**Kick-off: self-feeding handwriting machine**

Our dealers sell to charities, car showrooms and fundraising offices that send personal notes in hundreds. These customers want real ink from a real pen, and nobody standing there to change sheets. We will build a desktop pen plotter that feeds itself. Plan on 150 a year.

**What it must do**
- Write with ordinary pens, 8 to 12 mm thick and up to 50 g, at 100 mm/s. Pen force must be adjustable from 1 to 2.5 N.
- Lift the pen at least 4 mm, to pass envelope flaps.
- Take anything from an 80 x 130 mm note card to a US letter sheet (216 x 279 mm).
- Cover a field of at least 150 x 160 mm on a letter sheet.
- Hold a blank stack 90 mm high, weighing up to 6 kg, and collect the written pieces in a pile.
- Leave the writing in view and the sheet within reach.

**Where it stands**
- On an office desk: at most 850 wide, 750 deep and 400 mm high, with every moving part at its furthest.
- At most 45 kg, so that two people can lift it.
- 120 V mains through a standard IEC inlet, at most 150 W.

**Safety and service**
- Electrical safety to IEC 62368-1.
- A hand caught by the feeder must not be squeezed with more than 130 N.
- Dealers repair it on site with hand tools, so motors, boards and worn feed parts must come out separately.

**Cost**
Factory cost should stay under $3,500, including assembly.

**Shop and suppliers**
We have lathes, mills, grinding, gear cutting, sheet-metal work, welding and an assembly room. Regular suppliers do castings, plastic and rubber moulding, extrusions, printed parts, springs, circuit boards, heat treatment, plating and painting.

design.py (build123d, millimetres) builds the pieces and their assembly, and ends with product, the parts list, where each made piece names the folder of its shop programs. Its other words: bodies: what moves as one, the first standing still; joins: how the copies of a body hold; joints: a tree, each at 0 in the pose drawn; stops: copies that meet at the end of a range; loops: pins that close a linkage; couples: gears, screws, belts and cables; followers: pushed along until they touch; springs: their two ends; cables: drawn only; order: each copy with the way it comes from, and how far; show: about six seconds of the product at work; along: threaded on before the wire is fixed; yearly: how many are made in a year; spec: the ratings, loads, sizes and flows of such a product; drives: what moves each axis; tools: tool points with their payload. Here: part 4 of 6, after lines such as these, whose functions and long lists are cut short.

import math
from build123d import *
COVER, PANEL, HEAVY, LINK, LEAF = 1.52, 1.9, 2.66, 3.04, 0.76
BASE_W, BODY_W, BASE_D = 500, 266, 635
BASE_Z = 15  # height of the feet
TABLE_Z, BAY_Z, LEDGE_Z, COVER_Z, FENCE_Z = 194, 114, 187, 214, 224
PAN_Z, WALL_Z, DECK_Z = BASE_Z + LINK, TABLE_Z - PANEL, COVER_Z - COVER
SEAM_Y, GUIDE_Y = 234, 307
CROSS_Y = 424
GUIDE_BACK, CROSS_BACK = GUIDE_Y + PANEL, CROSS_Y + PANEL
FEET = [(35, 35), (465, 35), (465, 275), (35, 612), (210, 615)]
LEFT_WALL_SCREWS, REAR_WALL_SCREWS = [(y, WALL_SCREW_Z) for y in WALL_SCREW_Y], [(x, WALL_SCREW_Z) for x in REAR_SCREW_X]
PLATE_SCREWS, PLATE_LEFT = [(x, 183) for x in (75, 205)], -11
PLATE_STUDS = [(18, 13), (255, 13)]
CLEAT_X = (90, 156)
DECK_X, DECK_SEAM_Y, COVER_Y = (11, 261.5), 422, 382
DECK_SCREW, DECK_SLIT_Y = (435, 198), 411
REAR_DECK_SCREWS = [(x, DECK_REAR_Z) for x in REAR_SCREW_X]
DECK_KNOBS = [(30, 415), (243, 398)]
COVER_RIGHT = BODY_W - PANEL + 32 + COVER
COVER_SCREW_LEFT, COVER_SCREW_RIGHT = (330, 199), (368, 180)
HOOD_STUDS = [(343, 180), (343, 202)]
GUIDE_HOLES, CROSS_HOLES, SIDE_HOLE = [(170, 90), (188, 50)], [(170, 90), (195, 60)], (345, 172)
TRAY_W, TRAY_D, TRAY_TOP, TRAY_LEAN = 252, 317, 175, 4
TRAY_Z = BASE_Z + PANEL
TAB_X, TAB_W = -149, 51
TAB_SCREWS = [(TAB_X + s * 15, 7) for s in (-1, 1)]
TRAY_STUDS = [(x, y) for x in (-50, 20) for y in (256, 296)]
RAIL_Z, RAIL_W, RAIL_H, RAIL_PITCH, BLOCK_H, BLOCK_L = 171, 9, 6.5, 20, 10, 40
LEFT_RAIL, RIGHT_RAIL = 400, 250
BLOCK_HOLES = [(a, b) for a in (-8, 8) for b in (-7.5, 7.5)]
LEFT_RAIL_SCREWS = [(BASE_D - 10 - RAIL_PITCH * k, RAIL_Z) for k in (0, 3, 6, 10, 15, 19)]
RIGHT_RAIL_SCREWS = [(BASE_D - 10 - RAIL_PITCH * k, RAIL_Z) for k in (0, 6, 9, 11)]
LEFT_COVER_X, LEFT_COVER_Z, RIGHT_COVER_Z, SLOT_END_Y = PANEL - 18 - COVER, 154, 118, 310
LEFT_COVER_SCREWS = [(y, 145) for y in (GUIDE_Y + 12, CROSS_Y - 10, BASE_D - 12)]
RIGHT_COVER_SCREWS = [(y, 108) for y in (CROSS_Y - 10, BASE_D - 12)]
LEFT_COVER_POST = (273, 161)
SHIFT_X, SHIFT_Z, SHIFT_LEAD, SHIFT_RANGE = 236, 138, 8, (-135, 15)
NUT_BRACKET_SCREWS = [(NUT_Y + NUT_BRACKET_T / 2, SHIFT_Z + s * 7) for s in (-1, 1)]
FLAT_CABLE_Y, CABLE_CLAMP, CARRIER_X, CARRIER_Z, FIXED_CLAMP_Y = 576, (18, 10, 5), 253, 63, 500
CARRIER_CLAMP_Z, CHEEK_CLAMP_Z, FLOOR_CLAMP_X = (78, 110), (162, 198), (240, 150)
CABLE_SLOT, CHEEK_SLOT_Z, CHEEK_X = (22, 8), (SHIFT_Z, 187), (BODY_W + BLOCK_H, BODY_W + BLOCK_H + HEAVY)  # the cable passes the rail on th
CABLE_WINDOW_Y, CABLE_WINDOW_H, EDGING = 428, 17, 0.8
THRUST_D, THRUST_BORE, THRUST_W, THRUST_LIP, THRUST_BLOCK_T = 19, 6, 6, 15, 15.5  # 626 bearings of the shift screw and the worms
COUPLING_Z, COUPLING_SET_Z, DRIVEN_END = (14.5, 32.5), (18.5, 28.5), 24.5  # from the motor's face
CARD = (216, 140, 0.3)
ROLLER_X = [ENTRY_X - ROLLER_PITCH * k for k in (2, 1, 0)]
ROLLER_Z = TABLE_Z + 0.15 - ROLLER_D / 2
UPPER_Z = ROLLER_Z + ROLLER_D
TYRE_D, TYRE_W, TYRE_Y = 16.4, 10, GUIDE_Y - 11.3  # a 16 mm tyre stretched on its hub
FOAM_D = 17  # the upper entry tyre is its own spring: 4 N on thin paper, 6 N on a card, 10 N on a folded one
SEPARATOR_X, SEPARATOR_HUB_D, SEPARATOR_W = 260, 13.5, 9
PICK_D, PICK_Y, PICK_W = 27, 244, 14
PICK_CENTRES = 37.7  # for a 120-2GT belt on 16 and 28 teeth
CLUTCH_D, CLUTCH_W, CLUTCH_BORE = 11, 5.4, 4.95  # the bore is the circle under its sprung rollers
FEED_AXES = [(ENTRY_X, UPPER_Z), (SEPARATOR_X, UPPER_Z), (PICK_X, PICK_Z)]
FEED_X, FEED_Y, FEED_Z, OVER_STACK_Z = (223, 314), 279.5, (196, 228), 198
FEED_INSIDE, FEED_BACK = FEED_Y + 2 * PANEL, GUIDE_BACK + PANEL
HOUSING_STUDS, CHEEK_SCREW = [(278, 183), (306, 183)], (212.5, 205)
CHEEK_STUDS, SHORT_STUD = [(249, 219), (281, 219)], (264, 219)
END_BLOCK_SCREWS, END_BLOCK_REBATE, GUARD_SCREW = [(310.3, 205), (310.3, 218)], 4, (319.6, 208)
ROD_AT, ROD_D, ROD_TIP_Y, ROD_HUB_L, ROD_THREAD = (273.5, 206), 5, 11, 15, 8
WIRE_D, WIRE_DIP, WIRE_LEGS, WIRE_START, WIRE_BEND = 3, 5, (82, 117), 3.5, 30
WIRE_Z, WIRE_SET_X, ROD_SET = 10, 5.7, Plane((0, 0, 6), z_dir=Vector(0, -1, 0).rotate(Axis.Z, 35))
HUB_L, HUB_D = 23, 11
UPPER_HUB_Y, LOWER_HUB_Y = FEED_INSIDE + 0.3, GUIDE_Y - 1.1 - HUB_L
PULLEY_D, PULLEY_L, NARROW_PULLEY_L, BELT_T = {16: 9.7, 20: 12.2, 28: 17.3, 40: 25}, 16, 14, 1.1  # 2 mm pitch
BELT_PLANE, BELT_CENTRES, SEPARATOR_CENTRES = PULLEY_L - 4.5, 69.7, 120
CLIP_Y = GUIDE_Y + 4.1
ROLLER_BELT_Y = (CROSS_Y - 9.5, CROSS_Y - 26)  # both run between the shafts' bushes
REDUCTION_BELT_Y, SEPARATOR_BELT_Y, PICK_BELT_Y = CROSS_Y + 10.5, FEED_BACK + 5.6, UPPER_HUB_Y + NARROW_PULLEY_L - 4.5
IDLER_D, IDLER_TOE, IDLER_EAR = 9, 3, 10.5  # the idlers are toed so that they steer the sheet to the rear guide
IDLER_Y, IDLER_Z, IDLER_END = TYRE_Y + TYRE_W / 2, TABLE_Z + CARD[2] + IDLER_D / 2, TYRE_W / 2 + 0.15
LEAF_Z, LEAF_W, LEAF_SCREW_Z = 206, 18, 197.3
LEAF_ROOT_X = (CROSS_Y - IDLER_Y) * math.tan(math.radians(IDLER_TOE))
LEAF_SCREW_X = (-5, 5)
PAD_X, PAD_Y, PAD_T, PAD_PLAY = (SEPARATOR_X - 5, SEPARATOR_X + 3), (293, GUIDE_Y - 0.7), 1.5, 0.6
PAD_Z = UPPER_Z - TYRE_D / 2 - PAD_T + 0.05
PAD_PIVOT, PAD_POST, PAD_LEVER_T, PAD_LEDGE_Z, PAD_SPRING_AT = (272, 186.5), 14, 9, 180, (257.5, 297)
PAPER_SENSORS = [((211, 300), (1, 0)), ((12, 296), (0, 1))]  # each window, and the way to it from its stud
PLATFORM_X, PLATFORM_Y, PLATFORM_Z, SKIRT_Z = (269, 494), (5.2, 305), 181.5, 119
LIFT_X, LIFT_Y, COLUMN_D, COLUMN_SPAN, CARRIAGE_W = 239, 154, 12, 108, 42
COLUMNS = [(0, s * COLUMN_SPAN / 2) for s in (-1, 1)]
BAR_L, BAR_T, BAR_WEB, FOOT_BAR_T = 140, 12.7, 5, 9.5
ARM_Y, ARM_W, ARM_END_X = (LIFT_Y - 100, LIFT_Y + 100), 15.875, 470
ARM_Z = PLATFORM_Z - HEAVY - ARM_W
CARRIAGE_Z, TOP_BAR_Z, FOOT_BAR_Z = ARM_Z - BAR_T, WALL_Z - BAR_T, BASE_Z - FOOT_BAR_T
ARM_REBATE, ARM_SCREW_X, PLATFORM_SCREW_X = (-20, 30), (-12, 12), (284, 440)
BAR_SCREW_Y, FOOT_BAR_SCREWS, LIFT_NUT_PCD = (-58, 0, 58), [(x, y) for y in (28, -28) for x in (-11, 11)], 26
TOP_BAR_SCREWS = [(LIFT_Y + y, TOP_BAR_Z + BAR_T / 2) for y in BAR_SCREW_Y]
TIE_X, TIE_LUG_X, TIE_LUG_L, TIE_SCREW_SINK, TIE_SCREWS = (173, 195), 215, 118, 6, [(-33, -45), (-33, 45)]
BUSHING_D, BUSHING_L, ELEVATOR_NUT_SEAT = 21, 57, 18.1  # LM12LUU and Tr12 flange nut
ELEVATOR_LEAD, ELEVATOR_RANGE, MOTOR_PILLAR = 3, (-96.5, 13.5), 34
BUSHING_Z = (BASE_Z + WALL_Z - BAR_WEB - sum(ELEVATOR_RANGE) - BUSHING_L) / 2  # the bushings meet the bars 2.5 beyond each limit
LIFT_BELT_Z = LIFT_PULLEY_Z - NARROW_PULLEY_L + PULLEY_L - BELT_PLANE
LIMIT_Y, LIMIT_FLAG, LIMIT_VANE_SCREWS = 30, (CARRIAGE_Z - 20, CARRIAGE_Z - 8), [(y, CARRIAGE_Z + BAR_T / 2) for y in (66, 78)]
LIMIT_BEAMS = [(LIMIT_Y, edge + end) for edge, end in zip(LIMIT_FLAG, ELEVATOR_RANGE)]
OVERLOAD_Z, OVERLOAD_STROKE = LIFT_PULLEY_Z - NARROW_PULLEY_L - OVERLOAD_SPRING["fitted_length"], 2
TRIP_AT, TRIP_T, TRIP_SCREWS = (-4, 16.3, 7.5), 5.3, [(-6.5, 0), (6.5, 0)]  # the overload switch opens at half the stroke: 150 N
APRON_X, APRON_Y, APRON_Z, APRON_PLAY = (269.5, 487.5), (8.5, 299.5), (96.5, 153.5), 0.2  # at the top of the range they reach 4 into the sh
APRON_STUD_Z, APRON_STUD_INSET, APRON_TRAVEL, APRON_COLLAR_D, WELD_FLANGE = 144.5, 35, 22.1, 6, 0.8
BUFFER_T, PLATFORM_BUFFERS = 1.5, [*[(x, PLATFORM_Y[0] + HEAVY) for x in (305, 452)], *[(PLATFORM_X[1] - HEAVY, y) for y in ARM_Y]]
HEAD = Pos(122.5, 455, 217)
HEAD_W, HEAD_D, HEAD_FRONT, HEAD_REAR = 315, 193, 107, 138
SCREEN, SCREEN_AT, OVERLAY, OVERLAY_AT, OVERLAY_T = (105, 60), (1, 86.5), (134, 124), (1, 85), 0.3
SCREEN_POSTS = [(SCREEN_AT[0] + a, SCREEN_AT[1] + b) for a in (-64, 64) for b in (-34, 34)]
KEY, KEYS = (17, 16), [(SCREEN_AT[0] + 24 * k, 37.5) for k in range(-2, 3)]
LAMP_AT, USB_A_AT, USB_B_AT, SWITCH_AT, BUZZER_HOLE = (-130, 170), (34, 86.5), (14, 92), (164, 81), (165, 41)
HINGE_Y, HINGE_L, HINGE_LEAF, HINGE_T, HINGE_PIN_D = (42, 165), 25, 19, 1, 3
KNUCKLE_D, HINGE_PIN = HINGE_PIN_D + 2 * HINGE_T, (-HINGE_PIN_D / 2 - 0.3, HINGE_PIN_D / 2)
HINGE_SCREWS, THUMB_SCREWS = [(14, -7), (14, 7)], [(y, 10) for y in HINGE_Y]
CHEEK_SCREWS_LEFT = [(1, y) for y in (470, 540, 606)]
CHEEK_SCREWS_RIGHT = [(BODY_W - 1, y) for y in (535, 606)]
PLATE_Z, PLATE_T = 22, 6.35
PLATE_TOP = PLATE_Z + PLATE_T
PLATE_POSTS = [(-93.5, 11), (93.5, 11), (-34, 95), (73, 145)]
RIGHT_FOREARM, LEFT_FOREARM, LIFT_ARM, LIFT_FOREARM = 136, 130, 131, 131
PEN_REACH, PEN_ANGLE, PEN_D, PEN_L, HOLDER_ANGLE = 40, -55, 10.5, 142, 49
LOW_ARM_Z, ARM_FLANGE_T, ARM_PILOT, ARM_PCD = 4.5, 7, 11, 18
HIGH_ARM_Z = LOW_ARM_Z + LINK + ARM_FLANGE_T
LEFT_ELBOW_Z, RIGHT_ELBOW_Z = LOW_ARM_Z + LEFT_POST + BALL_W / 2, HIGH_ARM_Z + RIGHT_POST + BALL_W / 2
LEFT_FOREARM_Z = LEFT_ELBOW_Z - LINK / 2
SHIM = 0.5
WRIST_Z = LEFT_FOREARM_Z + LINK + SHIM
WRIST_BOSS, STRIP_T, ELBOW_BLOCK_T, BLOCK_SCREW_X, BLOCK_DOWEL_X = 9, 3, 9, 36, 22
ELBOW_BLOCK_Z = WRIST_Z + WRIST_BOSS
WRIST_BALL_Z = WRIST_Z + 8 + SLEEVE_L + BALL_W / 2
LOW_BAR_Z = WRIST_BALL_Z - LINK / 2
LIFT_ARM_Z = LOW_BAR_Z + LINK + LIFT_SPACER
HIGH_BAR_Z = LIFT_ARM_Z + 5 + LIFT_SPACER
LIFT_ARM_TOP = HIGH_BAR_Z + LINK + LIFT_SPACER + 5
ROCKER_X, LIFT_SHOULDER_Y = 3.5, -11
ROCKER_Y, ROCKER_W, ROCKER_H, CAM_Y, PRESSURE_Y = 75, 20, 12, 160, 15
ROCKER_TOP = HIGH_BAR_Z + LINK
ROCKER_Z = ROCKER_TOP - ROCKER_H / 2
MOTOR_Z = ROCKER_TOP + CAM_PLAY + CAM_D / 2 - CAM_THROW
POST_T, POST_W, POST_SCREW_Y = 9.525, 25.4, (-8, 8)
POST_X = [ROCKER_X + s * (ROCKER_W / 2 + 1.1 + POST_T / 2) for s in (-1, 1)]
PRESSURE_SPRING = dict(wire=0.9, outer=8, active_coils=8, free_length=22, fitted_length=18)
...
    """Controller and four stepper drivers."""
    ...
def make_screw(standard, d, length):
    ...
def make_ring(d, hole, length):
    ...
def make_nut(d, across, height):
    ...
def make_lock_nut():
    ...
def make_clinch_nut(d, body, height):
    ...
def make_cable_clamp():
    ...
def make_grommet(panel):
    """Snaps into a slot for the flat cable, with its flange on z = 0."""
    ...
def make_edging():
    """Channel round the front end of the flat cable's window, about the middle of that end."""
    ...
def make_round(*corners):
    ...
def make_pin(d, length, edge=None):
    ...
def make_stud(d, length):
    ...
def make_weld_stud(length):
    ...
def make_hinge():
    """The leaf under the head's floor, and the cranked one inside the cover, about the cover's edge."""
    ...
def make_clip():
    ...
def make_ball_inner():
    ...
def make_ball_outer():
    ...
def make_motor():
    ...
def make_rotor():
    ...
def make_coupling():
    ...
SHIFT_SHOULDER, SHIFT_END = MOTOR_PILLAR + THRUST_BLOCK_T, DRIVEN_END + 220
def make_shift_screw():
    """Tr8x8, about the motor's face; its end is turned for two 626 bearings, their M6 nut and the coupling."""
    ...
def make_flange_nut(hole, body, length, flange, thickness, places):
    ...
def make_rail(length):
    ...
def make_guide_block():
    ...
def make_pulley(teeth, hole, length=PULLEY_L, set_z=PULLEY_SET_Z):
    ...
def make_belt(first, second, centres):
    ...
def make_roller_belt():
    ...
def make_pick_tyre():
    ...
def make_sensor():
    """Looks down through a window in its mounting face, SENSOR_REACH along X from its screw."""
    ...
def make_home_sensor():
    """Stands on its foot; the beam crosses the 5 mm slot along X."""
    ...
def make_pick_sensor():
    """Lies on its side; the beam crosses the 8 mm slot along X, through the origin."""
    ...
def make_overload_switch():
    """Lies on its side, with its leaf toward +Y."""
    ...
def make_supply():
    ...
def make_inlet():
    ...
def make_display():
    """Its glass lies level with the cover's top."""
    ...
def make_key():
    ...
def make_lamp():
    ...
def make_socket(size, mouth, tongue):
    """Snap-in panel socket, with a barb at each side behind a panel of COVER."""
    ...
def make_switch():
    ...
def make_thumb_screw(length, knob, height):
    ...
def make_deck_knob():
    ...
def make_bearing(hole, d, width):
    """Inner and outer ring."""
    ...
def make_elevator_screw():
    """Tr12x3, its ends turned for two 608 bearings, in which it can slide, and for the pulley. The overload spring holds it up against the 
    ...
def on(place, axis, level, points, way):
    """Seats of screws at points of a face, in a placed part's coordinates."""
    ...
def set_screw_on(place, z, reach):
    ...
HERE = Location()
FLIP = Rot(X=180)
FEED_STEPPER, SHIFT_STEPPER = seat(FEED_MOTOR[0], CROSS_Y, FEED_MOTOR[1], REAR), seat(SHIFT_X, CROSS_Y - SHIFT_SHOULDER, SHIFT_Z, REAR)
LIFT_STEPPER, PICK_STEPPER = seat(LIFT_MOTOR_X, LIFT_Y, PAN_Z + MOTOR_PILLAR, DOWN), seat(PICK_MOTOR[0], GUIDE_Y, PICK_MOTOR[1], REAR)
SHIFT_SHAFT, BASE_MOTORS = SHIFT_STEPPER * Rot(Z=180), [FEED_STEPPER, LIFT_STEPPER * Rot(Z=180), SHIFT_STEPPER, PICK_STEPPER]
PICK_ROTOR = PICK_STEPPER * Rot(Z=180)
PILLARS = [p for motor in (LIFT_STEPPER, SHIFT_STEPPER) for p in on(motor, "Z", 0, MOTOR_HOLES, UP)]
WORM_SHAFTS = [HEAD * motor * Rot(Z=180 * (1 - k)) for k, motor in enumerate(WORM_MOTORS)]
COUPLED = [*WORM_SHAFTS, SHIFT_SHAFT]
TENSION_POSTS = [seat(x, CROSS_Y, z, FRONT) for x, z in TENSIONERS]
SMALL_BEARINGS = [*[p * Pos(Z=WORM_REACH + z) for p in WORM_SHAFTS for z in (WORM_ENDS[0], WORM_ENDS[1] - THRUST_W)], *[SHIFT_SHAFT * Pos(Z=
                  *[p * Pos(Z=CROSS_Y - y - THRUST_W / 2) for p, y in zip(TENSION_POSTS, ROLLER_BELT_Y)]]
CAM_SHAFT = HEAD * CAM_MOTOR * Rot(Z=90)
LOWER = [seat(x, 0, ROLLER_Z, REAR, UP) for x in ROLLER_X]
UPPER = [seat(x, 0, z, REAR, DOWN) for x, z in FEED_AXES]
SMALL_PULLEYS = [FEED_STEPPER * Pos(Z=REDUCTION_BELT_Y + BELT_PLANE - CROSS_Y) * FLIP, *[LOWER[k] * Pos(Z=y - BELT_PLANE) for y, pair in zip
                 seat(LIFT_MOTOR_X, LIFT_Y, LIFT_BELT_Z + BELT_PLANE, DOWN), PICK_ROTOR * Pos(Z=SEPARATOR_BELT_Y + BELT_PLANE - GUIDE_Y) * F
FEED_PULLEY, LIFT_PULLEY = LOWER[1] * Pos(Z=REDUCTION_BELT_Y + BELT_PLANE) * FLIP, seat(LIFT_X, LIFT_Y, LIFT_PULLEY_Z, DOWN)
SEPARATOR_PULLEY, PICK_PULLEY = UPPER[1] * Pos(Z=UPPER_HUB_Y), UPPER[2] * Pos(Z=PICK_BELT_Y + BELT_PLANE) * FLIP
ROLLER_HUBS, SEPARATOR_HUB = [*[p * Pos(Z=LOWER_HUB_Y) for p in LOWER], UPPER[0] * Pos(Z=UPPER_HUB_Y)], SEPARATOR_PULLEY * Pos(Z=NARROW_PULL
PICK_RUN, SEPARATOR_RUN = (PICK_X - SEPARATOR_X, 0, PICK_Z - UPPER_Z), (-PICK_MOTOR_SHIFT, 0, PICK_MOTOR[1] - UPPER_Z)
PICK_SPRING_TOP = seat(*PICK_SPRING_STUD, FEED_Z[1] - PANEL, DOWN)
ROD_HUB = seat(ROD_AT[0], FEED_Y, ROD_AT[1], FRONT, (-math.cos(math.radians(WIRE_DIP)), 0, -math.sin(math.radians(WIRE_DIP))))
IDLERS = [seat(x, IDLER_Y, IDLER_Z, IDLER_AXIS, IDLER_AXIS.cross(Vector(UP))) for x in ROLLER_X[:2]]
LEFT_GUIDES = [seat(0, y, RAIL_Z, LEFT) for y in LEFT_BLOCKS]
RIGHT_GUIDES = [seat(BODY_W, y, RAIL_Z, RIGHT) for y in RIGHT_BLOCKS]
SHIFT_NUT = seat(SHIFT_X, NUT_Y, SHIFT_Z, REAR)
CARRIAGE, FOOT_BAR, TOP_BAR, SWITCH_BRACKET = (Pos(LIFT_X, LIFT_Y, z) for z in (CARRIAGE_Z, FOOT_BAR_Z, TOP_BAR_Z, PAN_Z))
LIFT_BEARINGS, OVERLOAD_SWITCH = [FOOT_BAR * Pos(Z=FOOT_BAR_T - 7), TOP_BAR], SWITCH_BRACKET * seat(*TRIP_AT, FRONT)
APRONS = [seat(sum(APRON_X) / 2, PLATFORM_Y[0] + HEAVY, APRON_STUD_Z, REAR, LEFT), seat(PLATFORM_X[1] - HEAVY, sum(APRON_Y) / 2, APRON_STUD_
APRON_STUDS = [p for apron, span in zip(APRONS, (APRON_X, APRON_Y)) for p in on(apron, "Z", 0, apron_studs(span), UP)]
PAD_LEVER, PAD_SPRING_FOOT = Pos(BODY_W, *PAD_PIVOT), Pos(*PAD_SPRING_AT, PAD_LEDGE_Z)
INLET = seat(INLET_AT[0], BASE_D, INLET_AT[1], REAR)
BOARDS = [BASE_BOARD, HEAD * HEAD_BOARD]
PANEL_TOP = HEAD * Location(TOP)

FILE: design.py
SENSORS = [seat(BODY_W - PANEL, SHIFT_SENSOR[0] - SENSOR_REACH, SHIFT_SENSOR[1], LEFT), seat(BODY_W - HEAVY, *HEIGHT_SCREW, LEFT),
           *[seat(x - u * SENSOR_REACH, y - v * SENSOR_REACH, WALL_Z, DOWN, (u, v, 0)) for (x, y), (u, v) in PAPER_SENSORS]]
HOME_SENSORS = [*[HEAD * seat(*p, VANE_Z, FRONT, UP) for p in SENSOR_BRACKETS], HEAD * Pos(*CAM_SENSOR, PLATE_TOP)]
LIMIT_SENSORS = on(HERE, "X", BODY_W - HEAVY, LIMIT_BEAMS, LEFT)
STACK_SENSOR = seat(PICK_SENSOR[0], FEED_BACK, PICK_SENSOR[1], REAR)

SHOULDER_AXES = [HEAD * Pos(*p) for p in SHOULDERS]
SECTORS = [SHOULDER_AXES[0] * Pos(Z=MOTOR_Z) * Rot(Z=180 + SECTOR_TURN), SHOULDER_AXES[1] * Pos(Z=MOTOR_Z) * Rot(Z=-SECTOR_TURN)]
SHOULDER_BEARINGS = [axis * Pos(Z=PLATE_Z + z) for axis in SHOULDER_AXES for z in (HOUSING_LIP, HOUSING_L - 7)]
ARMS = [HEAD * aimed(SHOULDERS[0], RIGHT_ELBOW, HIGH_ARM_Z), HEAD * aimed(SHOULDERS[1], LEFT_ELBOW, LOW_ARM_Z + LINK) * FLIP]
VANES = [SECTORS[0] * Pos(Z=SECTOR_W / 2 + COVER) * FLIP, SECTORS[1] * Pos(Z=SECTOR_W / 2)]
SPRING_POSTS = [p * Pos(SECTOR_POST_AT[0], s * SECTOR_POST_AT[1], SECTOR_W / 2 + COVER) for p, s in zip(SECTORS, (-1, 1))]
SPRING_ENDS = [spot(Pos(X=s * SPRING_HOOK) * p, 0, 0, SPRING_Z) for p, s in zip(SPRING_POSTS, (-1, 1))]
RIGHT_LINK, LEFT_LINK = HEAD * aimed(RIGHT_ELBOW, WRIST, ELBOW_BLOCK_Z), HEAD * aimed(LEFT_ELBOW, WRIST, LEFT_FOREARM_Z)
HOLDER = LEFT_LINK * Pos(X=LEFT_FOREARM) * Rot(Z=HOLDER_ANGLE)
PEN_TIP = (*spot(HOLDER, *PEN_AT)[:2], TABLE_Z + CARD[2])
WRIST_AXIS, SHOULDER_PIN, ELBOW_PIN = HEAD * Pos(*WRIST), HEAD * Pos(*LIFT_SHOULDER), HEAD * Pos(*LIFT_ELBOW)
BALLS = [HEAD * Pos(*RIGHT_ELBOW, RIGHT_ELBOW_Z), HEAD * Pos(*LEFT_ELBOW, LEFT_ELBOW_Z), WRIST_AXIS * Pos(Z=WRIST_BALL_Z)]
WRIST_BEARINGS = [WRIST_AXIS * Pos(Z=WRIST_Z + z) for z in (0, 4)]
LOWER_HALF, UPPER_HALF = HEAD * aimed(LIFT_SHOULDER, LIFT_ELBOW, LIFT_ARM_Z), HEAD * aimed(LIFT_SHOULDER, LIFT_ELBOW, LIFT_ARM_TOP) * FLIP
LEVER_BEARINGS = [pin * Pos(Z=z) for pin in (SHOULDER_PIN, ELBOW_PIN) for z in (LIFT_ARM_Z, LIFT_ARM_TOP - 5)]
LOW_BAR, HIGH_BAR = (HEAD * aimed(LIFT_ELBOW, WRIST, z) for z in (LOW_BAR_Z, HIGH_BAR_Z))
ROCKER_FACE, PRESSURE = HEAD * Pos(ROCKER_X, ROCKER_Y, ROCKER_TOP), HEAD * Pos(ROCKER_X, PRESSURE_Y)
PRESSURE_TOP = ROCKER_TOP + PRESSURE_SPRING["fitted_length"]
BUSHES = [*[seat(x, y, ROLLER_Z, REAR) for y in (GUIDE_Y, CROSS_Y) for x in ROLLER_X], *[seat(x, FEED_Y, z, REAR) for x, z in FEED_AXES[:2]], *[seat(x, FEED_BACK, z, FRONT) for x, z in FEED_AXES[:2]],
          HEAD * seat(POST_X[0] + POST_T / 2, ROCKER_Y, ROCKER_Z, LEFT), HEAD * seat(POST_X[1] - POST_T / 2, ROCKER_Y, ROCKER_Z, RIGHT)]
FLOOR_TOP = HEAD.position.Z + PANEL
CABLE_CLAMPS = [Pos(SHIFT_X, FIXED_CLAMP_Y, PAN_Z), Pos(SHIFT_X, FLAT_CABLE_Y + 11, CARRIER_Z) * FLIP, *[seat(CARRIER_X, FLAT_CABLE_Y, z, RIGHT) for z in CARRIER_CLAMP_Z],
                *[seat(x, FLAT_CABLE_Y, z, way) for x, z, way in zip(CHEEK_X[::-1], CHEEK_CLAMP_Z, (RIGHT, LEFT))], *[seat(x, FLAT_CABLE_Y, FLOOR_TOP, UP, REAR) for x in FLOOR_CLAMP_X]]
HINGES = [HEAD * Pos(-HEAD_W / 2, y) for y in HINGE_Y]
EARTHS = [*on(HERE, "Z", PAN_Z, PAN_EARTHS, UP), *on(HERE, "Y", BASE_D - PANEL, [REAR_EARTH], FRONT), *on(HERE, "X", PANEL, [LEFT_EARTH], RIGHT)]
REAR_DECK_SEATS = on(HERE, "Y", BASE_D + COVER, REAR_DECK_SCREWS, REAR)

# Self-clinching nuts and flush studs, with the sheet that each is pressed into.
NUT_M3, NUT_M4, NUT_M6 = "Small clinch nut", "Clinch nut", "Foot clinch nut"
FLANGE_X = (2 * PANEL, BODY_W - 2 * PANEL)
CLINCHED = [
    ("Pan-1", NUT_M4, on(HERE, "X", PANEL + LINK, LEFT_WALL_SCREWS, RIGHT) + on(HERE, "Y", BASE_D - PANEL - LINK, REAR_WALL_SCREWS, FRONT)),
    ("Pan-1", NUT_M6, on(HERE, "Z", PAN_Z, FEET, UP)),
    ("Pan-1", "Earth stud", [p * Pos(Z=-LINK) for p in EARTHS[:2]]),
    ("Pan-1", "Tray stud", on(HERE, "Z", PAN_Z, TRAY_STUDS[2:], DOWN)),
    ("Switch bracket-1", NUT_M3, on(OVERLOAD_SWITCH, "Z", -PANEL, TRIP_SCREWS, DOWN)),
    ("Top tie-1", NUT_M4, on(TOP_BAR, "Z", -HEAVY, TIE_SCREWS, DOWN)),
    ("Back wall-1", NUT_M3, on(HERE, "Y", GUIDE_BACK, [CHEEK_SCREW], REAR) + on(HERE, "X", DECK_X[0] + COVER + PANEL, [COVER_SCREW_LEFT], RIGHT)),
    ("Back wall-1", NUT_M4, on(HERE, "X", FLANGE_X[0], LEFT_COVER_SCREWS[:1], RIGHT)),
    ("Back wall-1", "Housing stud", on(HERE, "Y", GUIDE_Y, HOUSING_STUDS, REAR)),
    ("Back wall-1", "Hood stud", on(HERE, "Y", GUIDE_Y, HOOD_STUDS, REAR)),
    ("Right wall-1", NUT_M3, on(HERE, "X", BODY_W - PANEL, RIGHT_RAIL_SCREWS, LEFT)),
    ("Right wall-1", "Sensor stud", [SENSORS[0] * Pos(Z=-PANEL)]),
    ("Cross wall-1", NUT_M4, on(HERE, "X", FLANGE_X[0], LEFT_COVER_SCREWS[1:2], RIGHT) + on(HERE, "X", FLANGE_X[1], RIGHT_COVER_SCREWS[:1], LEFT)
     + on(HERE, "X", DECK_X[0] + COVER + PANEL, [DECK_SCREW], RIGHT) + on(HERE, "X", DECK_X[1] - COVER - PANEL, [DECK_SCREW], LEFT)),
    ("Cross wall-1", NUT_M4, on(HERE, "Z", DECK_Z - COVER - PANEL, DECK_KNOBS, DOWN)),
    ("Left wall-1", NUT_M3, on(HERE, "X", PANEL, LEFT_RAIL_SCREWS, RIGHT)),
    ("Left wall-1", "Earth stud", [EARTHS[3] * Pos(Z=-PANEL)]),
    ("Rear wall-1", NUT_M3, on(INLET, "Z", -PANEL, INLET_SCREWS, DOWN)),
    ("Rear wall-1", NUT_M4, on(HERE, "Y", BASE_D - PANEL, REAR_DECK_SCREWS, FRONT) + on(HERE, "X", FLANGE_X[0], LEFT_COVER_SCREWS[2:], RIGHT) + on(HERE, "X", FLANGE_X[1], RIGHT_COVER_SCREWS[1:], LEFT)),
    ("Rear wall-1", "Earth stud", [EARTHS[2] * Pos(Z=-PANEL)]),
    ("Writing plate-1", NUT_M4, on(HERE, "Y", 2 * PANEL, PLATE_SCREWS, REAR)),  # in stainless sheet, of the hardened grade
    ("Writing plate-1", "Plate stud", on(HERE, "Z", TABLE_Z, PLATE_STUDS, DOWN)),
    ("Writing plate-1", "Sensor stud", [p * Pos(Z=-PANEL) for p in SENSORS[2:]]),
    ("Feed housing-1", "Sensor stud", on(HERE, "Y", GUIDE_BACK, PICK_SENSOR_STUDS, REAR)),
    ("Feed cheek-1", "Cheek stud", on(HERE, "Y", FEED_Y + PANEL, CHEEK_STUDS, FRONT)),
    ("Feed cheek-1", "Short stud", on(HERE, "Y", FEED_Y + PANEL, [SHORT_STUD], FRONT)),
    ("Tray-1", NUT_M4, on(HERE, "Y", TRAY_D - PANEL, TAB_SCREWS, FRONT)),
    ("Tray-1", "Tray stud", on(HERE, "Z", TRAY_Z, TRAY_STUDS[:2], DOWN)),
    ("Platform-1", NUT_M3, on(HERE, "X", PLATFORM_X[1] - HEAVY, BACK_STOP_SCREWS, LEFT)),
    *[(cheek, NUT_M4, on(HEAD, "Z", -HEAVY, in_head(screws), DOWN)) for cheek, screws in (("Left cheek-1", CHEEK_SCREWS_LEFT), ("Right cheek-1", CHEEK_SCREWS_RIGHT))],
    ("Head floor-1", NUT_M4, on(HEAD, "X", HEAD_W / 2 - COVER - PANEL, THUMB_SCREWS, LEFT)),
    ("Head floor-1", NUT_M3, on(HEAD, "Z", PANEL, HINGE_HOLES, UP)),
    *[(f"Motor bracket-{k + 1}", NUT_M4, on(HEAD, "Z", PLATE_TOP + HEAVY, BRACKET_SCREWS[2 * k:2 * k + 2], UP)) for k in range(3)],
    *[(f"Sensor bracket-{k + 1}", NUT_M3, on(HOME_SENSORS[k], "Z", -PANEL, FORK_SCREWS, DOWN)) for k in range(2)],
    ("Right forearm-1", NUT_M4, on(RIGHT_LINK, "Z", -STRIP_T, [(BLOCK_SCREW_X, 0)], DOWN)),
]


def clinched(name):
    """(sheet, seat) of each copy of a clinch part, in the order of their numbers."""
    return [(sheet, p) for sheet, part, places in CLINCHED if part == name for p in places]


if __name__ == "__main__":
    pan_screw, cap_screw, button_screw, sunk_screw, set_screw = (lambda d, length, kind=kind: make_screw(kind, d, length) for kind in ("ISO7045", "ISO4762", "ISO7380", "ISO10642", "ISO4026"))
    m3x5, m3x6, m3x8, m4x8, m4x10, m4x12 = (button_screw(d, length) for d, length in ((3, 5), (3, 6), (3, 8), (4, 8), (4, 10), (4, 12)))
    pan_m4x6, pan_m4x8, rail_screw, sunk_m3x8, grub_3, grub_5 = pan_screw(4, 6), pan_screw(4, 8), cap_screw(3, 8), sunk_screw(3, 8), set_screw(3, 3), set_screw(3, 5)
    nut_m3, nut_m4, washer, shim, clip = make_nut(3, 5.5, 2.4), make_nut(4, 7, 3.2), make_ring(9, 4.3, 0.8), make_ring(5.5, 4.05, SHIM), make_clip()
    (inner_608, outer_608), (inner_624, outer_624), (inner_684, outer_684), (inner_626, outer_626) = (make_bearing(*size) for size in ((8, 22, 7), (4, 13, 5), (4, 9, 4), (THRUST_BORE, THRUST_D, THRUST_W)))
    ball_inner, ball_outer, bush = make_ball_inner(), make_ball_outer(), make_round((2.51, -1), (4.25, -1), (4.25, 0), (3.515, 0), (3.515, 4), (2.51, 4))  # the bush is 7 r7 outside
    motor, rotor, bracket, sensor, board, key = make_motor(), make_rotor(), make_motor_bracket(), make_sensor(), make_drive_board(), make_key()
    foot = make_round((0, -BASE_Z), (13, -BASE_Z, 2), (15, 0), (3, 0), (3, 8), (0, 8))
    snap_bushing = make_round((6.5, -1.5), (9.5, -1.5), (9.5, 0), (7.95, 0), (7.95, PANEL + 0.1), (8.3, PANEL + 0.1), (7.5, 6), (6.5, 6))
    cleat, deck_knob, guide_block, apron_collar, pillar = make_cleat(), make_deck_knob(), make_guide_block(), make_apron_collar(), make_motor_pillar()
    column, ball_bushing, small_pulley, feed_belt = make_pin(COLUMN_D, WALL_Z - FOOT_BAR_Z - 0.3, 0.3), make_ring(BUSHING_D, COLUMN_D + 0.02, BUSHING_L), make_pulley(20, 5), make_roller_belt()
    reduction_belt, roller_shaft, roller_hub, idler, idler_sleeve = make_belt(40, 20, BELT_CENTRES), make_roller_shaft(), make_roller_hub(), make_idler(), make_idler_sleeve()
    tyre, leaf, leaf_clamp, short_spacer = make_ring(TYRE_D, HUB_D - 0.3, TYRE_W), make_idler_leaf(), make_leaf_clamp(), make_short_spacer()
    housing, distance_ring, shoulder_shaft, sector, worm, arm = make_shoulder_housing(), make_distance_ring(), make_shoulder_shaft(), make_sector(), make_worm(), make_arm()
    rocker_post, lift_spacer, cover_screw = make_rocker_post(), make_lift_spacer(), make_thumb_screw(6, 14, 2.5)
    worm_block, worm_cap, coupling, shoulder_vane, sensor_bracket, home_sensor = make_worm_block(), make_worm_cap(), make_coupling(), make_shoulder_vane(), make_sensor_bracket(), make_home_sensor()
    clutch, dowel, buffer = make_ring(CLUTCH_D, CLUTCH_BORE, CLUTCH_W), make_pin(3, 10), make_round((0, -BUFFER_T), (4.2, -BUFFER_T), (5, 0), (0, 0))
    board_post, plate_post, screen_post = make_ring(4.2, 3, BOARD_POST), make_ring(7.1, 4, PLATE_Z), make_ring(4.2, 3, 6)
    stud_m3, stud_m4, toothed_washer, lock_nut = make_stud(3, 12), make_stud(4, 10), make_ring(8, 4.3, 0.5), make_lock_nut()
    clinch_m3, clinch_m4, clinch_m6, cable_clamp = make_clinch_nut(3, 6.3, 1.5), make_clinch_nut(4, 7.9, 2), make_clinch_nut(6, 11, 4), make_cable_clamp()
    m3x16, m3x40, m5x16, grub_m4, idler_screw = cap_screw(3, 16), cap_screw(3, 40), cap_screw(5, 16), set_screw(4, 6), button_screw(3, 20)
    (floor_leaf, cover_leaf), cheek_grommet, apron_stud, m3x10 = make_hinge(), make_grommet(HEAVY), make_weld_stud(10), button_screw(3, 10)

    assembly = Compound(children=[
        HERE * make_pan(),  # Pan-1
        HERE * make_front_shell(),  # Front shell-1
        HERE * make_bulkhead(),  # Bulkhead-1
        HERE * make_back_wall(),  # Back wall-1
        HERE * make_top_tie(),  # Top tie-1
        *[Pos(x, GUIDE_Y, WALL_Z) * cleat for x in CLEAT_X],  # Cleat

        HERE * make_right_wall(),  # Right wall-1
        HERE * make_cross_wall(),  # Cross wall-1
        HERE * make_left_wall(),  # Left wall-1
        HERE * make_rear_wall(),  # Rear wall-1
        *[p * clinch_m3 for _, p in clinched(NUT_M3)],  # Small clinch nut
        *[p * clinch_m4 for _, p in clinched(NUT_M4)],  # Clinch nut
        *[p * clinch_m6 for _, p in clinched(NUT_M6)],  # Foot clinch nut
        *[Pos(x, y, BASE_Z) * foot for x, y in FEET],  # Foot
        *[p * pan_m4x8 for p in on(HERE, "X", 0, LEFT_WALL_SCREWS, LEFT)],  # Left wall screw
        *[p * pan_m4x8 for p in on(HERE, "Y", BASE_D, REAR_WALL_SCREWS, REAR)],  # Rear wall screw
        HERE * make_writing_plate(),  # Writing plate-1
        *[p * pan_m4x6 for p in on(HERE, "Y", 0, PLATE_SCREWS, FRONT)],  # Plate screw
        *[p * stud_m3 for _, p in clinched("Plate stud")],  # Plate stud
        Pos(PAD_X[0], PAD_Y[0], PAD_Z) * make_separator_pad(),  # Separator pad-1
        PAD_LEVER * make_pad_lever(),  # Pad lever-1
        PAD_LEVER * seat(0, 0, 0, LEFT) * make_ring(4.2, 3, PAD_POST),  # Pad post-1
        PAD_LEVER * seat(-PAD_POST, 0, 0, LEFT) * m3x6,  # Pad screw-1
        PAD_SPRING_FOOT * make_pad_spring(),  # Pad spring-1
        HERE * make_left_rail_cover(),  # Left rail cover-1
        *[p * m4x8 for p in on(HERE, "X", -COVER, LEFT_COVER_SCREWS, LEFT)],  # Left cover screw
        on(HERE, "X", PANEL, [LEFT_COVER_POST], LEFT)[0] * make_ring(4.2, 3, 18),  # Left cover post-1
        on(HERE, "X", LEFT_COVER_X, [LEFT_COVER_POST], LEFT)[0] * m3x6,  # Post screw-1
        HERE * make_right_rail_cover(),  # Right rail cover-1
        *[p * m4x8 for p in on(HERE, "X", BODY_W + COVER, RIGHT_COVER_SCREWS, RIGHT)],  # Right cover screw
        HERE * make_rear_deck(),  # Rear deck-1
        *[on(HERE, "X", x, [DECK_SCREW], way)[0] * pan_m4x6 for x, way in zip(DECK_X, (LEFT, RIGHT))],  # Deck screw
        *[p * Pos(Z=0.5) * pan_m4x6 for p in REAR_DECK_SEATS],  # Deck screw
        HERE * make_middle_deck(),  # Middle deck-1
        *[Pos(*p, DECK_Z) * deck_knob for p in DECK_KNOBS],  # Deck knob
        HERE * make_transport_cover(),  # Transport cover-1
        on(HERE, "X", BODY_W - PANEL, [COVER_SCREW_RIGHT], RIGHT)[0] * make_ring(4.2, 3, 32),  # Transport cover post-1
        on(HERE, "X", DECK_X[0], [COVER_SCREW_LEFT], LEFT)[0] * m3x5,  # Transport cover screw-1
        on(HERE, "X", COVER_RIGHT, [COVER_SCREW_RIGHT], RIGHT)[0] * m3x6,  # Post screw-2
        HERE * make_sensor_hood(),  # Sensor hood-1
        *[p * make_stud(3, 8) for _, p in clinched("Hood stud")],  # Hood stud
        *[p * nut_m3 for p in on(HERE, "Y", GUIDE_BACK + COVER, HOOD_STUDS, REAR)],  # Hood nut

        HERE * make_tray(),  # Tray-1
        Pos(TAB_X, TRAY_D) * make_tray_tab(),  # Tray tab-1
        *[p * m4x8 for p in on(HERE, "Y", TRAY_D + HEAVY, TAB_SCREWS, REAR)],  # Tab screw
        Pos(Z=BASE_Z) * make_tray_bracket(),  # Tray bracket-1
        *[p * stud_m4 for _, p in clinched("Tray stud")],  # Tray stud
        *[p * nut_m4 for p in on(HERE, "Z", BASE_Z - LINK, TRAY_STUDS, DOWN)],  # Tray nut

        FOOT_BAR * make_foot_bar(),  # Foot bar-1
        TOP_BAR * make_elevator_bar(),  # Elevator bar-1
        *[SWITCH_BRACKET * Pos(*p, z) * m4x12 for p, z in zip(FOOT_BAR_SCREWS, (PANEL, PANEL, 0, 0))],  # Foot bar screw
        *[p * m4x12 for p in on(TOP_BAR, "Z", BAR_T - TIE_SCREW_SINK, TIE_SCREWS, UP)],  # Tie screw
        *[p * sunk_m3x8 for p in on(HERE, "X", BODY_W, TOP_BAR_SCREWS, RIGHT)],  # Top bar screw
        *[FOOT_BAR * Pos(*p) * column for p in COLUMNS],  # Column
        CARRIAGE * make_elevator_carriage(),  # Elevator carriage-1
        *[Pos(LIFT_X, LIFT_Y, BUSHING_Z) * Pos(*p) * ball_bushing for p in COLUMNS],  # Ball bushing
        Pos(LIFT_X, LIFT_Y) * make_elevator_screw(),  # Elevator screw-1
        Pos(LIFT_X, LIFT_Y, BASE_Z) * make_spring_seat(),  # Spring seat-1
        Pos(LIFT_X, LIFT_Y, OVERLOAD_Z) * make_overload_spring(),  # Overload spring-1
        SWITCH_BRACKET * make_switch_bracket(),  # Switch bracket-1
        OVERLOAD_SWITCH * make_overload_switch(),  # Overload switch-1
        *[p * m3x10 for p in on(OVERLOAD_SWITCH, "Z", TRIP_T, TRIP_SCREWS, UP)],  # Switch screw
        HERE * make_limit_vane(),  # Limit vane-1
        *[p * m3x6 for p in on(HERE, "X", LIFT_X - CARRIAGE_W / 2 - COVER, LIMIT_VANE_SCREWS, LEFT)],  # Limit vane screw
        *[p * home_sensor for p in LIMIT_SENSORS],  # Limit sensor
        *[p * m3x5 for fork in LIMIT_SENSORS for p in on(fork, "Z", FORK_FOOT, FORK_SCREWS, UP)],  # Limit sensor screw
        CARRIAGE * make_flange_nut(12.04, 18, BAR_T, 34, 4, LIFT_NUT_SCREWS),  # Elevator nut-1
        *[p * m3x10 for p in on(CARRIAGE, "Z", -4, LIFT_NUT_SCREWS, DOWN)],  # Elevator nut screw
        Pos(LIFT_X, ARM_Y[0], ARM_Z) * make_front_platform_arm(),  # Front platform arm-1
        Pos(LIFT_X, ARM_Y[1], ARM_Z) * make_rear_platform_arm(),  # Rear platform arm-1
        *[Pos(LIFT_X + x, y, ARM_Z + BAR_T - 5.5) * m5x16 for y in ARM_Y for x in ARM_SCREW_X],  # Platform arm screw
        HERE * make_platform(),  # Platform-1
        Pos(*PLATFORM_SCREWS[0], PLATFORM_Z) * pan_screw(4, 10),  # Platform front screw-1
        *[Pos(*p, PLATFORM_Z) * sunk_m3x8 for p in PLATFORM_SCREWS[1:]],  # Platform screw
        Pos(X=PLATFORM_X[1]) * make_back_stop(),  # Back stop-1
        *[p * sunk_m3x8 for p in on(HERE, "X", PLATFORM_X[1] + HEAVY, BACK_STOP_SCREWS, RIGHT)],  # Back stop screw
        APRONS[0] * Pos(Z=APRON_PLAY) * make_front_apron(),  # Front apron-1
        APRONS[1] * Pos(Z=APRON_PLAY) * make_side_apron(),  # Side apron-1
        *[p * apron_stud for p in APRON_STUDS],  # Apron stud
        *[p * Pos(Z=WELD_FLANGE) * apron_collar for p in APRON_STUDS],  # Apron collar
        *[p * Pos(Z=WELD_FLANGE + APRON_COLLAR_Z[1]) * nut_m3 for p in APRON_STUDS],  # Apron nut
        *[Pos(*p, PAN_Z) * FLIP * buffer for p in PLATFORM_BUFFERS],  # Platform buffer
        *[p * pillar for p in PILLARS],  # Motor pillar
        *[p * Pos(Z=MOTOR_PILLAR + LINK) * m3x40 for p in PILLARS[:4]],  # Pillar screw
        LIFT_PULLEY * make_pulley(40, 8, NARROW_PULLEY_L, NARROW_SET_Z),  # Elevator pulley-1

        *[p * motor for p in (*[HEAD * m for m in HEAD_MOTORS], *BASE_MOTORS)],  # Stepper
        *[p * rotor for p in (*WORM_SHAFTS, CAM_SHAFT, FEED_STEPPER, LIFT_STEPPER, SHIFT_SHAFT, PICK_ROTOR)],  # Stepper rotor
        *[p * coupling for p in COUPLED],  # Coupling
        *[set_screw_on(p, z, 7) * grub_5 for p in COUPLED for z in COUPLING_SET_Z],  # Coupling screw
        *[p * inner_626 for p in SMALL_BEARINGS],  # Inner ring 626
        *[p * outer_626 for p in SMALL_BEARINGS],  # Outer ring 626
        SHIFT_SHAFT * make_shift_screw(),  # Shift screw-1
        SHIFT_STEPPER * Pos(Z=MOTOR_PILLAR) * make_thrust_block(),  # Thrust block-1
        *[p * Pos(Z=SHIFT_SHOULDER + PANEL) * cap_screw(3, 55) for p in PILLARS[4:]],  # Thrust block screw
        SMALL_BEARINGS[4] * FLIP * make_ring(10, 6.05, SHIM),  # Thrust shim-1
        SMALL_BEARINGS[4] * FLIP * Pos(Z=SHIM) * make_nut(6, 10, 3),  # Thrust nut-1
        *[p * m3x6 for m in HEAD_MOTORS for p in on(HEAD * m, "Z", HEAVY, MOTOR_HOLES, UP)],  # Motor screw
        *[p * m3x6 for m in (FEED_STEPPER, PICK_STEPPER) for p in on(m, "Z", PANEL, MOTOR_HOLES, UP)],  # Motor screw

        *[p * bush for p in BUSHES],  # Bush
        *[p * Pos(Z=LOWER_HUB_Y) * roller_shaft for p in LOWER],  # Roller shaft
        *[p * roller_hub for p in ROLLER_HUBS],  # Roller hub
        *[p * Pos(Z=TYRE_Y) * tyre for p in LOWER],  # Tyre
        UPPER[0] * Pos(Z=TYRE_Y) * make_ring(FOAM_D, HUB_D - 0.3, TYRE_W),  # Entry tyre-1
        *[p * Pos(Z=CLIP_Y + 0.05) * clip for p in LOWER],  # Clip
        *[UPPER[2] * Pos(Z=y + 0.05) * clip for y in PICK_CLIP_Y],  # Clip
        *[p * Pos(Z=THRUST_W + 0.05) * clip for p in SMALL_BEARINGS[6:]],  # Clip
        *[p * small_pulley for p in SMALL_PULLEYS],  # Small pulley
        FEED_PULLEY * make_pulley(40, 5),  # Feed pulley-1
        *[set_screw_on(p, PULLEY_SET_Z, 7) * grub_5 for p in (*SMALL_PULLEYS, FEED_PULLEY)],  # Pulley set screw
        set_screw_on(LIFT_PULLEY, NARROW_SET_Z, 8.5) * grub_5,  # Pulley set screw
        set_screw_on(PICK_PULLEY, PULLEY_SET_Z, 7) * grub_5,  # Pulley set screw
        seat(ROLLER_X[1], REDUCTION_BELT_Y, ROLLER_Z, REAR, DOWN) * reduction_belt,  # Reduction belt-1
        seat(LIFT_X, LIFT_Y, LIFT_BELT_Z, UP, LEFT) * reduction_belt,  # Reduction belt-2
        *[seat(x, y, ROLLER_Z, REAR) * feed_belt for x, y in zip(ROLLER_X[1::-1], ROLLER_BELT_Y)],  # Roller belt
        TENSION_POSTS[0] * make_short_tension_post(),  # Short tension post-1
        TENSION_POSTS[1] * make_long_tension_post(),  # Long tension post-1
        *[p * Pos(Z=-PANEL) * FLIP * m3x6 for p in TENSION_POSTS],  # Tension screw
        *[set_screw_on(p, HUB_SET_Z, 5) * grub_3 for p in ROLLER_HUBS],  # Hub set screw
        HERE * make_feed_housing(),  # Feed housing-1
        HERE * make_feed_cheek(),  # Feed cheek-1
        *[p * stud_m3 for _, p in clinched("Cheek stud")],  # Cheek stud
        *[p * make_stud(3, 6) for _, p in clinched("Short stud")],  # Short stud
        on(HERE, "Y", GUIDE_Y - PANEL, [CHEEK_SCREW], FRONT)[0] * m3x6,  # Cheek screw-1
        *[p * washer for p in on(HERE, "Y", GUIDE_BACK + PANEL, HOUSING_STUDS, REAR)],  # Housing washer
        *[p * stud_m4 for _, p in clinched("Housing stud")],  # Housing stud
        *[p * nut_m4 for p in on(HERE, "Y", GUIDE_BACK + PANEL + 0.8, HOUSING_STUDS, REAR)],  # Housing nut
        UPPER[0] * Pos(Z=UPPER_SHAFT_Y) * make_upper_shaft(),  # Upper shaft-1
        UPPER[1] * Pos(Z=UPPER_SHAFT_Y) * make_separator_shaft(),  # Separator shaft-1
        UPPER[2] * Pos(Z=PICK_SHAFT_Y) * make_pick_shaft(),  # Pick shaft-1
        SEPARATOR_HUB * make_separator_hub(),  # Separator hub-1
        SEPARATOR_HUB * make_ring(TYRE_D, SEPARATOR_HUB_D - 0.3, SEPARATOR_W),  # Separator tyre-1
        SEPARATOR_PULLEY * make_pulley(16, 5, NARROW_PULLEY_L, NARROW_SET_Z),  # Separator pulley-1
        set_screw_on(SEPARATOR_PULLEY, NARROW_SET_Z, 6) * set_screw(3, 4),  # Separator set screw-1
        PICK_PULLEY * make_pulley(28, 5),  # Pick pulley-1
        seat(SEPARATOR_X, SEPARATOR_BELT_Y, UPPER_Z, REAR, SEPARATOR_RUN) * make_belt(20, 20, SEPARATOR_CENTRES),  # Separator belt-1
        seat(SEPARATOR_X, PICK_BELT_Y, UPPER_Z, REAR, PICK_RUN) * make_belt(16, 28, PICK_CENTRES),  # Pick belt-1
        PICK_ARM * make_pick_arm(),  # Pick arm-1
        PICK_SPRING_TOP * make_pick_spring(),  # Pick spring-1
        PICK_SPRING_TOP * make_weld_stud(8),  # Spring stud-1
        UPPER[2] * Pos(Z=PICK_Y) * make_pick_hub(),  # Pick hub-1
        UPPER[2] * Pos(Z=PICK_Y) * make_pick_tyre(),  # Pick tyre-1
        *[p * Pos(Z=-CLUTCH_W) * clutch for p in (UPPER[2] * Pos(Z=PICK_Y + PICK_W), SEPARATOR_HUB * Pos(Z=SEPARATOR_W))],  # Clutch
        HERE * make_end_block(),  # End block-1
        *[p * m3x8 for p in on(HERE, "Y", GUIDE_BACK + PANEL, END_BLOCK_SCREWS, REAR)],  # End block screw
        on(HERE, "Y", FEED_INSIDE + 0.2, [GUARD_SCREW], FRONT)[0] * make_guard_spacer(),  # Guard spacer-1
        on(HERE, "Y", FEED_INSIDE - 6.3, [GUARD_SCREW], FRONT)[0] * make_curl_guard(),  # Curl guard-1
        on(HERE, "Y", FEED_INSIDE - 6.3 - PANEL, [GUARD_SCREW], FRONT)[0] * pan_screw(5, 20),  # Guard screw-1
        ROD_HUB * Pos(Z=FEED_Y - GUIDE_BACK) * make_guide_rod(),  # Guide rod-1
        on(HERE, "Y", GUIDE_BACK + PANEL, [ROD_AT], REAR)[0] * lock_nut,  # Rod nut-1
        ROD_HUB * make_rod_hub(),  # Rod hub-1
        ROD_HUB * Location(ROD_SET.offset(ROD_D / 2 + 6)) * set_screw(3, 6),  # Rod set screw-1
        ROD_HUB * Pos(Z=WIRE_Z) * make_guide_wire(),  # Guide wire-1
        ROD_HUB * Pos(WIRE_SET_X, 0, WIRE_Z + WIRE_D / 2 + 3) * grub_3,  # Wire set screw-1
        *[Pos(X=x) * leaf for x in ROLLER_X[:2]],  # Idler leaf
        *[seat(x + LEAF_ROOT_X, CROSS_Y - LEAF, LEAF_SCREW_Z, FRONT) * leaf_clamp for x in ROLLER_X[:2]],  # Leaf clamp
        *[seat(x + LEAF_ROOT_X + u, CROSS_BACK, LEAF_SCREW_Z, REAR) * m3x6 for x in ROLLER_X[:2] for u in LEAF_SCREW_X],  # Leaf screw
        *[p * Pos(Z=-TYRE_W / 2) * idler for p in IDLERS],  # Idler
        *[p * idler_sleeve for p in IDLERS],  # Idler sleeve
        *[p * Pos(Z=-IDLER_END) * FLIP * idler_screw for p in IDLERS],  # Idler screw
        *[p * Pos(Z=IDLER_EAR + LEAF) * nut_m3 for p in IDLERS],  # Idler nut

        seat(0, BASE_D, RAIL_Z, LEFT, FRONT) * make_rail(LEFT_RAIL),  # Left rail-1
        seat(BODY_W, BASE_D, RAIL_Z, RIGHT, FRONT) * make_rail(RIGHT_RAIL),  # Right rail-1
        *[p * rail_screw for p in on(HERE, "X", -3, LEFT_RAIL_SCREWS, LEFT)],  # Left rail screw
        *[p * rail_screw for p in on(HERE, "X", BODY_W + 3, RIGHT_RAIL_SCREWS, RIGHT)],  # Right rail screw
        *[p * guide_block for p in (*LEFT_GUIDES, *RIGHT_GUIDES)],  # Guide block
        HERE * make_left_cheek(),  # Left cheek-1
        HERE * make_right_cheek(),  # Right cheek-1
        *[p * m3x5 for guide in (*LEFT_GUIDES, *RIGHT_GUIDES) for p in on(guide, "Z", BLOCK_H + HEAVY, BLOCK_HOLES, UP)],  # Guide block screw
        SHIFT_NUT * make_nut_bracket(),  # Nut bracket-1
        *[p * m4x10 for p in on(HERE, "X", BODY_W + BLOCK_H + HEAVY, NUT_BRACKET_SCREWS, RIGHT)],  # Nut bracket screw
        SHIFT_NUT * make_flange_nut(8.04, 10.2, 11.5, 22, 3.5, SHIFT_NUT_SCREWS),  # Shift nut-1
        *[p * cap_screw(3, 10) for p in on(SHIFT_NUT, "Z", -3.5, SHIFT_NUT_SCREWS, DOWN)],  # Shift nut screw
        HERE * make_cable_carrier(),  # Cable carrier-1
        *[p * m3x6 for p in on(HERE, "Y", CARRIER_Y + COVER, CARRIER_SCREWS, REAR)],  # Carrier screw

        *[p * cable_clamp for p in CABLE_CLAMPS],  # Cable clamp
        *[seat(CHEEK_X[1], FLAT_CABLE_Y, z, RIGHT) * cheek_grommet for z in CHEEK_SLOT_Z],  # Cheek grommet
        seat(BODY_W, FLAT_CABLE_Y, FLOOR_TOP, UP, REAR) * make_grommet(PANEL),  # Floor grommet-1
        seat(BODY_W - PANEL, CABLE_WINDOW_Y, SHIFT_Z, RIGHT) * make_edging(),  # Edging-1

        Pos(*SUPPLY_AT, PAN_Z) * make_supply(),  # Power supply-1
        *[p * m3x6 for p in on(HERE, "Z", BASE_Z, about(SUPPLY_AT, SUPPLY_HOLES), DOWN)],  # Supply screw
        INLET * make_inlet(),  # Mains inlet-1
        *[p * m3x6 for p in on(INLET, "Z", 2.5, INLET_SCREWS, UP)],  # Inlet screw
        *[p * stud_m4 for _, p in clinched("Earth stud")],  # Earth stud
        *[p * toothed_washer for p in (*EARTHS, *REAR_DECK_SEATS)],  # Toothed washer
        *[p * Pos(Z=0.5) * nut_m4 for p in EARTHS],  # Earth nut
        *[b * Pos(*p) * board_post for b in BOARDS for p in BOARD_HOLES],  # Board post
        *[b * Pos(Z=BOARD_POST) * board for b in BOARDS],  # Drive board
        *[b * Pos(*p, BOARD_POST + BOARD_T) * m3x6 for b in BOARDS for p in BOARD_HOLES],  # Board screw
        *[p * snap_bushing for p in (*on(HERE, "Y", GUIDE_Y, GUIDE_HOLES, REAR), *on(HERE, "Y", CROSS_BACK, CROSS_HOLES, FRONT), *on(HERE, "X", BODY_W, [SIDE_HOLE], LEFT))],  # Cable bushing
        *[p * sensor for p in SENSORS],  # Sensor
        STACK_SENSOR * make_pick_sensor(),  # Pick sensor-1
        *[p * home_sensor for p in HOME_SENSORS],  # Home sensor
        *[p * m3x8 for fork in HOME_SENSORS for p in on(fork, "Z", FORK_FOOT, FORK_SCREWS, UP)],  # Sensor screw
        *[HEAD * Pos(*p, PLATE_TOP) * sensor_bracket for p in SENSOR_BRACKETS],  # Sensor bracket
        *[p * m3x8 for p in on(HEAD, "Z", PLATE_TOP + PANEL, SENSOR_FEET, UP)],  # Sensor bracket screw
        *[p * stud_m3 for _, p in clinched("Sensor stud")],  # Sensor stud
        seat(BODY_W, *HEIGHT_SCREW, RIGHT) * sunk_screw(3, 12),  # Height sensor screw-1
        *[p * Pos(Z=SENSOR_T) * nut_m3 for p in SENSORS],  # Sensor nut
        *[p * nut_m3 for p in on(HERE, "Y", FEED_BACK + FORK_T, PICK_SENSOR_STUDS, REAR)],  # Sensor nut

        HEAD * make_head_floor(),  # Head floor-1
        *[p * m4x8 for p in on(HEAD, "Z", PANEL, in_head(CHEEK_SCREWS_LEFT + CHEEK_SCREWS_RIGHT), UP)],  # Floor screw
        *[HEAD * Pos(*p) * plate_post for p in PLATE_POSTS],  # Plate post
        HEAD * Pos(Z=PLATE_Z) * make_head_plate(),  # Head plate-1
        *[p * m4x12 for p in on(HEAD, "Z", PLATE_TOP, PLATE_POSTS, UP)],  # Head plate screw
        HEAD * make_head_cover(),  # Head cover-1
        *[p * cover_screw for p in on(HEAD, "X", HEAD_W / 2, THUMB_SCREWS, RIGHT)],  # Head cover screw
        *[p * floor_leaf for p in HINGES],  # Floor hinge
        *[p * cover_leaf for p in HINGES],  # Cover hinge
        *[p * seat(HINGE_PIN[0], -HINGE_L / 2, HINGE_PIN[1], REAR) * make_pin(HINGE_PIN_D, HINGE_L) for p in HINGES],  # Hinge pin
        *[p * m3x5 for p in on(HEAD, "Z", -HINGE_T, HINGE_HOLES, DOWN)],  # Hinge screw
        PANEL_TOP * make_overlay(),  # Overlay-1
        *[PANEL_TOP * Pos(*p) * key for p in KEYS],  # Key
        PANEL_TOP * Pos(*SCREEN_AT) * make_display(),  # Display-1
        *[p * screen_post for p in on(PANEL_TOP, "Z", 0, SCREEN_POSTS, DOWN)],  # Display post
        *[p * m3x5 for p in on(PANEL_TOP, "Z", -7.6, SCREEN_POSTS, DOWN)],  # Display screw
        PANEL_TOP * Pos(*LAMP_AT) * make_lamp(),  # Lamp-1
        PANEL_TOP * Pos(*LAMP_AT, -COVER) * FLIP * make_nut(16, 19, 3),  # Lamp nut-1
        on(HEAD, "Y", 0, [USB_A_AT], FRONT)[0] * make_socket((15, 8), (12.5, 5.1), (11, 1.8)),  # Front socket-1
        on(HEAD, "X", -HEAD_W / 2, [USB_B_AT], LEFT)[0] * make_socket((12.5, 11.5), (8.5, 7.8), (5.6, 3.2)),  # Side socket-1
        HEAD * seat(-HEAD_W / 2, *SWITCH_AT, LEFT, UP) * make_switch(),  # Rocker switch-1

        *[p * Pos(Z=PLATE_Z) * housing for p in SHOULDER_AXES],  # Shoulder housing
        *[p * cap_screw(3, 10) for p in on(HEAD, "Z", PLATE_TOP + HOUSING_FLANGE, HOUSING_SCREWS, UP)],  # Housing screw
        *[p * inner_608 for p in (*SHOULDER_BEARINGS, *LIFT_BEARINGS)],  # Inner ring 608
        *[p * outer_608 for p in (*SHOULDER_BEARINGS, *LIFT_BEARINGS)],  # Outer ring 608
        *[p * Pos(Z=PLATE_Z + HOUSING_LIP + 7) * distance_ring for p in SHOULDER_AXES],  # Distance ring
        *[p * Pos(Z=PLATE_Z + HOUSING_LIP + 7.025) * make_preload_sleeve() for p in SHOULDER_AXES],  # Preload sleeve
        *[p * Pos(Z=LOW_ARM_Z - MOTOR_Z) * Rot(Z=180) * shoulder_shaft for p in SECTORS],  # Shoulder shaft
        *[p * arm for p in ARMS],  # Arm
        *[p * Pos(*q, LINK) * m3x8 for p in ARMS for q in ARM_SCREWS],  # Arm screw
